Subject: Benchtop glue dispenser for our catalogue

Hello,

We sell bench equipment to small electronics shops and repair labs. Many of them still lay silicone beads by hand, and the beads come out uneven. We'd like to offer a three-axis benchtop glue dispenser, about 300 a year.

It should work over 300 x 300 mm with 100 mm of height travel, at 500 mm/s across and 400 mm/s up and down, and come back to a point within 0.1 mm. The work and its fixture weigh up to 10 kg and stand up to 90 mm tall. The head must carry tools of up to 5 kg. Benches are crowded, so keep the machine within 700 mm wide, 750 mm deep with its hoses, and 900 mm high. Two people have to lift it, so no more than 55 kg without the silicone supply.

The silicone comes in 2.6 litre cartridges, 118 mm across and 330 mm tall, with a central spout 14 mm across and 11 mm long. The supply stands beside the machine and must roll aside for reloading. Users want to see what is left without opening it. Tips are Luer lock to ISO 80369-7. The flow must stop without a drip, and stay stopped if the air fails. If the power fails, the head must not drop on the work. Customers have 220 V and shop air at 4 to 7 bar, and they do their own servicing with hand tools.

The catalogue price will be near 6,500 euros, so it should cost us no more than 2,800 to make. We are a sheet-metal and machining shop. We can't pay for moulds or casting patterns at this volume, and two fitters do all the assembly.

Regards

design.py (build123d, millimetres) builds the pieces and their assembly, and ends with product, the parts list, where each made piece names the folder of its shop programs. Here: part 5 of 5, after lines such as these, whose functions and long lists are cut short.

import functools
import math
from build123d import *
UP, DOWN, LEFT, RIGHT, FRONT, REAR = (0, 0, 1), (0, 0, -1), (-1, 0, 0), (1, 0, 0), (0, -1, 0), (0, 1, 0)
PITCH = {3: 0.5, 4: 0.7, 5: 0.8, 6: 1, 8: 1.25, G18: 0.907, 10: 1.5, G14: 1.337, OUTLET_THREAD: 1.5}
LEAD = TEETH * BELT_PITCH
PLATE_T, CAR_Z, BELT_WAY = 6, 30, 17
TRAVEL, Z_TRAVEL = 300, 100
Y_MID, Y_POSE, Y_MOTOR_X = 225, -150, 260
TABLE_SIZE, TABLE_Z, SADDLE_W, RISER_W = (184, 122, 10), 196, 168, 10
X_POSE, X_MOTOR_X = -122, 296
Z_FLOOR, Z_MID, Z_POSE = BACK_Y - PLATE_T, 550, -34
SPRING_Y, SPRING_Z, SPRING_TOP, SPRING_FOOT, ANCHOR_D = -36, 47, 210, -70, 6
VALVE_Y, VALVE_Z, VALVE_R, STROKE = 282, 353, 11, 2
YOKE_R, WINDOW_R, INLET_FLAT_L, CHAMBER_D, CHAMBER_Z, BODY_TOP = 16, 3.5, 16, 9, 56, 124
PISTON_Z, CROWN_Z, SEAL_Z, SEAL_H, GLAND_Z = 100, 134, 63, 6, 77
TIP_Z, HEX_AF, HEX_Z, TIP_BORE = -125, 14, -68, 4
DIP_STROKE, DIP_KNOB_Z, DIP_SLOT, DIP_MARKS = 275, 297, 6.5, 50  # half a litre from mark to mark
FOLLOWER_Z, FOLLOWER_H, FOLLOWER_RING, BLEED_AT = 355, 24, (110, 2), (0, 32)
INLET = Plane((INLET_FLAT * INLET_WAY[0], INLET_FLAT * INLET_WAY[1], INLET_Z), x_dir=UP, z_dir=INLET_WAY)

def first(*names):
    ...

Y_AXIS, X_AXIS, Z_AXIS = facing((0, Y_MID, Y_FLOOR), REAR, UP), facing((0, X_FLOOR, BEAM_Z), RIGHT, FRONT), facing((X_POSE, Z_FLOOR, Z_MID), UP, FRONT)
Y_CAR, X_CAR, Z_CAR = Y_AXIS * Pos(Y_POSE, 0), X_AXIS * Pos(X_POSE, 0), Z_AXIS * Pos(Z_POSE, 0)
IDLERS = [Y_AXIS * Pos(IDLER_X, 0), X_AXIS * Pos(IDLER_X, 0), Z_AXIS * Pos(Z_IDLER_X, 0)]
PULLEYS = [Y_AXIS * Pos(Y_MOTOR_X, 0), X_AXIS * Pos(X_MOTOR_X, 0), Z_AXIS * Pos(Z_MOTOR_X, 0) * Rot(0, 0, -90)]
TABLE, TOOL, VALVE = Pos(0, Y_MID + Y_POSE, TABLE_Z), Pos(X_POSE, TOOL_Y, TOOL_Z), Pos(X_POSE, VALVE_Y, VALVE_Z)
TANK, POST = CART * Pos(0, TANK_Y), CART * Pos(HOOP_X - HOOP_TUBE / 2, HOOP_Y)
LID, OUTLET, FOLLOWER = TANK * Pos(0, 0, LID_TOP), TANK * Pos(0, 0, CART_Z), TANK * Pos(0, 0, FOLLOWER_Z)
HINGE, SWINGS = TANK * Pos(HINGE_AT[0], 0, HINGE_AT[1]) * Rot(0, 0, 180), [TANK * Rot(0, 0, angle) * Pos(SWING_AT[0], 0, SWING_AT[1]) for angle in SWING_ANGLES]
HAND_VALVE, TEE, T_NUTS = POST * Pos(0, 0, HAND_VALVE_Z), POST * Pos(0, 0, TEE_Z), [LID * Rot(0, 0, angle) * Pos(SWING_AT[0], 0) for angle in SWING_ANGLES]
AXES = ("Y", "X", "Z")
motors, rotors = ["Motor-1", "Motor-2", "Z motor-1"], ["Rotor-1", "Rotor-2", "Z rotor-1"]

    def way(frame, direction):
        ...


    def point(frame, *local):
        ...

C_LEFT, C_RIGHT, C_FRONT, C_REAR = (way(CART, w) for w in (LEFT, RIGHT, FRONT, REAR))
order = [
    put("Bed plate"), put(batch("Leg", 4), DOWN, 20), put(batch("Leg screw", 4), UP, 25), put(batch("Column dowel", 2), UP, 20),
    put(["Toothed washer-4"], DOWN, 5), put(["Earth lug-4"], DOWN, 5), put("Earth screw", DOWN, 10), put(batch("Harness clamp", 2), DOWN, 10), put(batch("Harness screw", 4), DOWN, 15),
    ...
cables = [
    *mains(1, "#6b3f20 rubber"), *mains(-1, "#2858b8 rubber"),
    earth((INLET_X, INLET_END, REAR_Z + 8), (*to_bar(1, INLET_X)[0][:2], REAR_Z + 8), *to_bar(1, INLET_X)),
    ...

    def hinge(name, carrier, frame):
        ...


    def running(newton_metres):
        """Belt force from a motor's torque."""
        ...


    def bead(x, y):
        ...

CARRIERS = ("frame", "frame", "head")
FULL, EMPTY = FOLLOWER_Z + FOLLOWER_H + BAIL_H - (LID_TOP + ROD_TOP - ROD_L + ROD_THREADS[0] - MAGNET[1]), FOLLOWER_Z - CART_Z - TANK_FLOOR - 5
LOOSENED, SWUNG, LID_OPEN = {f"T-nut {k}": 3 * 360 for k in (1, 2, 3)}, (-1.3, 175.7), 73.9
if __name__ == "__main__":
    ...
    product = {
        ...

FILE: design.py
        "joints": [
            {"name": "Y", "type": "slide", "on": "frame", "moves": "table", "at": point(Y_CAR, 0, 0, CAR_Z), "axis": REAR, "range": [-TRAVEL / 2 - Y_POSE, TRAVEL / 2 - Y_POSE]},
            {"name": "X", "type": "slide", "on": "frame", "moves": "head", "at": point(X_CAR, 0, 0, CAR_Z), "axis": RIGHT, "range": [-TRAVEL / 2 - X_POSE, TRAVEL / 2 - X_POSE], "flexes": "Drag chain-1"},  # the chain rolls link by link
            {"name": "Z", "type": "slide", "on": "head", "moves": "slide", "at": point(Z_CAR, 0, 0, CAR_Z), "axis": UP, "range": [-Z_TRAVEL / 2 - Z_POSE, Z_TRAVEL / 2 - Z_POSE]},
            {"name": "valve", "type": "slide", "on": "slide", "moves": "stem", "at": point(VALVE, 0, 0, PISTON_Z), "axis": DOWN, "range": [0, STROKE]},
            {"name": "follower", "type": "slide", "on": "frame", "moves": "follower", "at": point(TANK, 0, 0, FOLLOWER_Z), "axis": DOWN, "range": [FULL, EMPTY], "holds_by": first("Follower seal", "Cartridge")},
            *[{"name": f"swing bolt {k}", "type": "hinge", "on": "frame", "moves": f"swing bolt {k}", "at": point(place, 0, 0, 0), "axis": way(place, REAR), "range": SWUNG, "after": LOOSENED, "holds_by": "hand"}
              for k, place in enumerate(SWINGS, 1)],
            *[{"name": f"T-nut {k}", "type": "screw", "on": f"swing bolt {k}", "moves": f"T-nut {k}", "at": point(place, 0, 0, 0), "axis": UP, "pitch": PITCH[10], "range": [0, 16 * 360], "comes_out": True}
              for k, place in enumerate(T_NUTS, 1)],
            {"name": "lid", "type": "hinge", "on": "frame", "moves": "lid", "at": point(HINGE, 0, 0, 0), "axis": C_FRONT, "range": [0, LID_OPEN], "after": {**LOOSENED, **{f"swing bolt {k}": SWUNG[1] for k in (1, 2, 3)}}, "holds_by": "hand"},
            {"name": "level rod", "type": "slide", "on": "lid", "moves": "level rod", "at": point(LID, 0, 0, 0), "axis": DOWN, "range": [0, DIP_STROKE], "after": {"follower": EMPTY}, "holds_by": first("Level rod", "Brake pad")},
            *[hinge(f"{axis} rotor", carrier, frame) for axis, carrier, frame in zip(AXES, CARRIERS, PULLEYS)],
            *[hinge(f"{axis} idler", carrier, frame) for axis, carrier, frame in zip(AXES, CARRIERS, IDLERS)],
        ],
        "stops": [{"joint": "valve", "at": 0, "between": first("Stem head", "Valve seat")}, {"joint": "valve", "at": STROKE, "between": first("Piston", "Valve body")},
                  {"joint": "follower", "at": FULL, "between": first("Follower bail", "Rod magnet")}, {"joint": "follower", "at": EMPTY, "between": first("Follower", "Cartridge")},
                  {"joint": "level rod", "at": 0, "between": first("Rod head", "Rod buffer")}, {"joint": "level rod", "at": DIP_STROKE, "between": first("Rod knob", "Upright")},
                  {"joint": "lid", "at": 0, "between": first("Lid", "Tank tube")}, {"joint": "lid", "at": LID_OPEN, "between": first("Lid ear", "Lid stop")},
                  *[{"joint": f"T-nut {k}", "at": 0, "between": [f"T-nut-{k}", f"Lid fork-{2 * k - 1}"]} for k in (1, 2, 3)]],
        "couples": [couple for k, axis in enumerate(AXES, 1) for couple in (
            {"follows": f"{axis} rotor", "drive": axis, "ratio": -360 / LEAD, "between": [f"Belt clamp-{k}", f"Pulley-{k}"], "belt": f"{axis} belt-1"},
            {"follows": f"{axis} idler", "drive": f"{axis} rotor", "between": [f"Idler-{k}", f"Pulley-{k}"], "belt": f"{axis} belt-1"})],
        "drives": [
            {"joint": "Y", "by": [motors[0], rotors[0]], "rated": running(0.9), "peak": running(1.5), "speed": 500},
            {"joint": "X", "by": [motors[1], rotors[1]], "rated": running(0.9), "peak": running(1.5), "speed": 500},
            {"joint": "Z", "by": [motors[2], rotors[2]], "rated": running(1.1), "peak": running(1.5), "speed": 400, "brake": True},
            {"joint": "valve", "by": first("Air cylinder", "Piston"), "rated": 60, "peak": 120, "speed": 50},  # 20 mm piston at 5 and 7 bar, less its spring and seals
        ],
        "tools": [{"on": "Tip-1", "at": point(VALVE, 0, 0, TIP_Z), "payload_kg": 5}, {"on": "Table-1", "at": point(TABLE, 0, 0, TABLE_SIZE[2]), "payload_kg": 10}],
        "springs": [{"copy": "Balance spring-1", "from": ["slide", point(Z_CAR, SPRING_FOOT + ANCHOR_D / 2, SPRING_Y, SPRING_Z)], "to": ["head", point(Z_AXIS, SPRING_TOP - ANCHOR_D / 2, SPRING_Y, SPRING_Z)]},
                    {"copy": "Closing spring-1", "from": ["slide", point(VALVE, 0, 0, BODY_TOP)], "to": ["stem", point(VALVE, 0, 0, CROWN_Z)]}],
        "cables": cables,
        "order": order,
        "carries": [{"on": ["Table-1"], "newtons": 100}],
        "show": [
            {"move": {"Z": 70}, "seconds": 0.5}, {"move": {"X": 52, "Y": 162}, "seconds": 0.8}, {"move": {"Z": -14}, "seconds": 0.5}, {"move": {"valve": STROKE}, "seconds": 0.15},
            bead(192, 162), bead(192, 252), bead(52, 252), bead(52, 162),
            {"move": {"valve": 0}, "seconds": 0.15}, {"move": {"Z": 70}, "seconds": 0.5}, {"move": {"X": 0, "Y": 0}, "seconds": 0.8}, {"move": {"Z": 0}, "seconds": 0.4},
        ],
        "spec": {"grams": 68000, "volts": 220, "watts": 350,
                 "flows": [{"of": "silicone", "bar": 6, "in": point(VALVE * INLET.location, 8, 0, 17), "out": point(VALVE, 0, 0, HEX_Z - 12), "open": {"valve": STROKE}, "shut": {"valve": 0}, "bore": 2}]},
    }
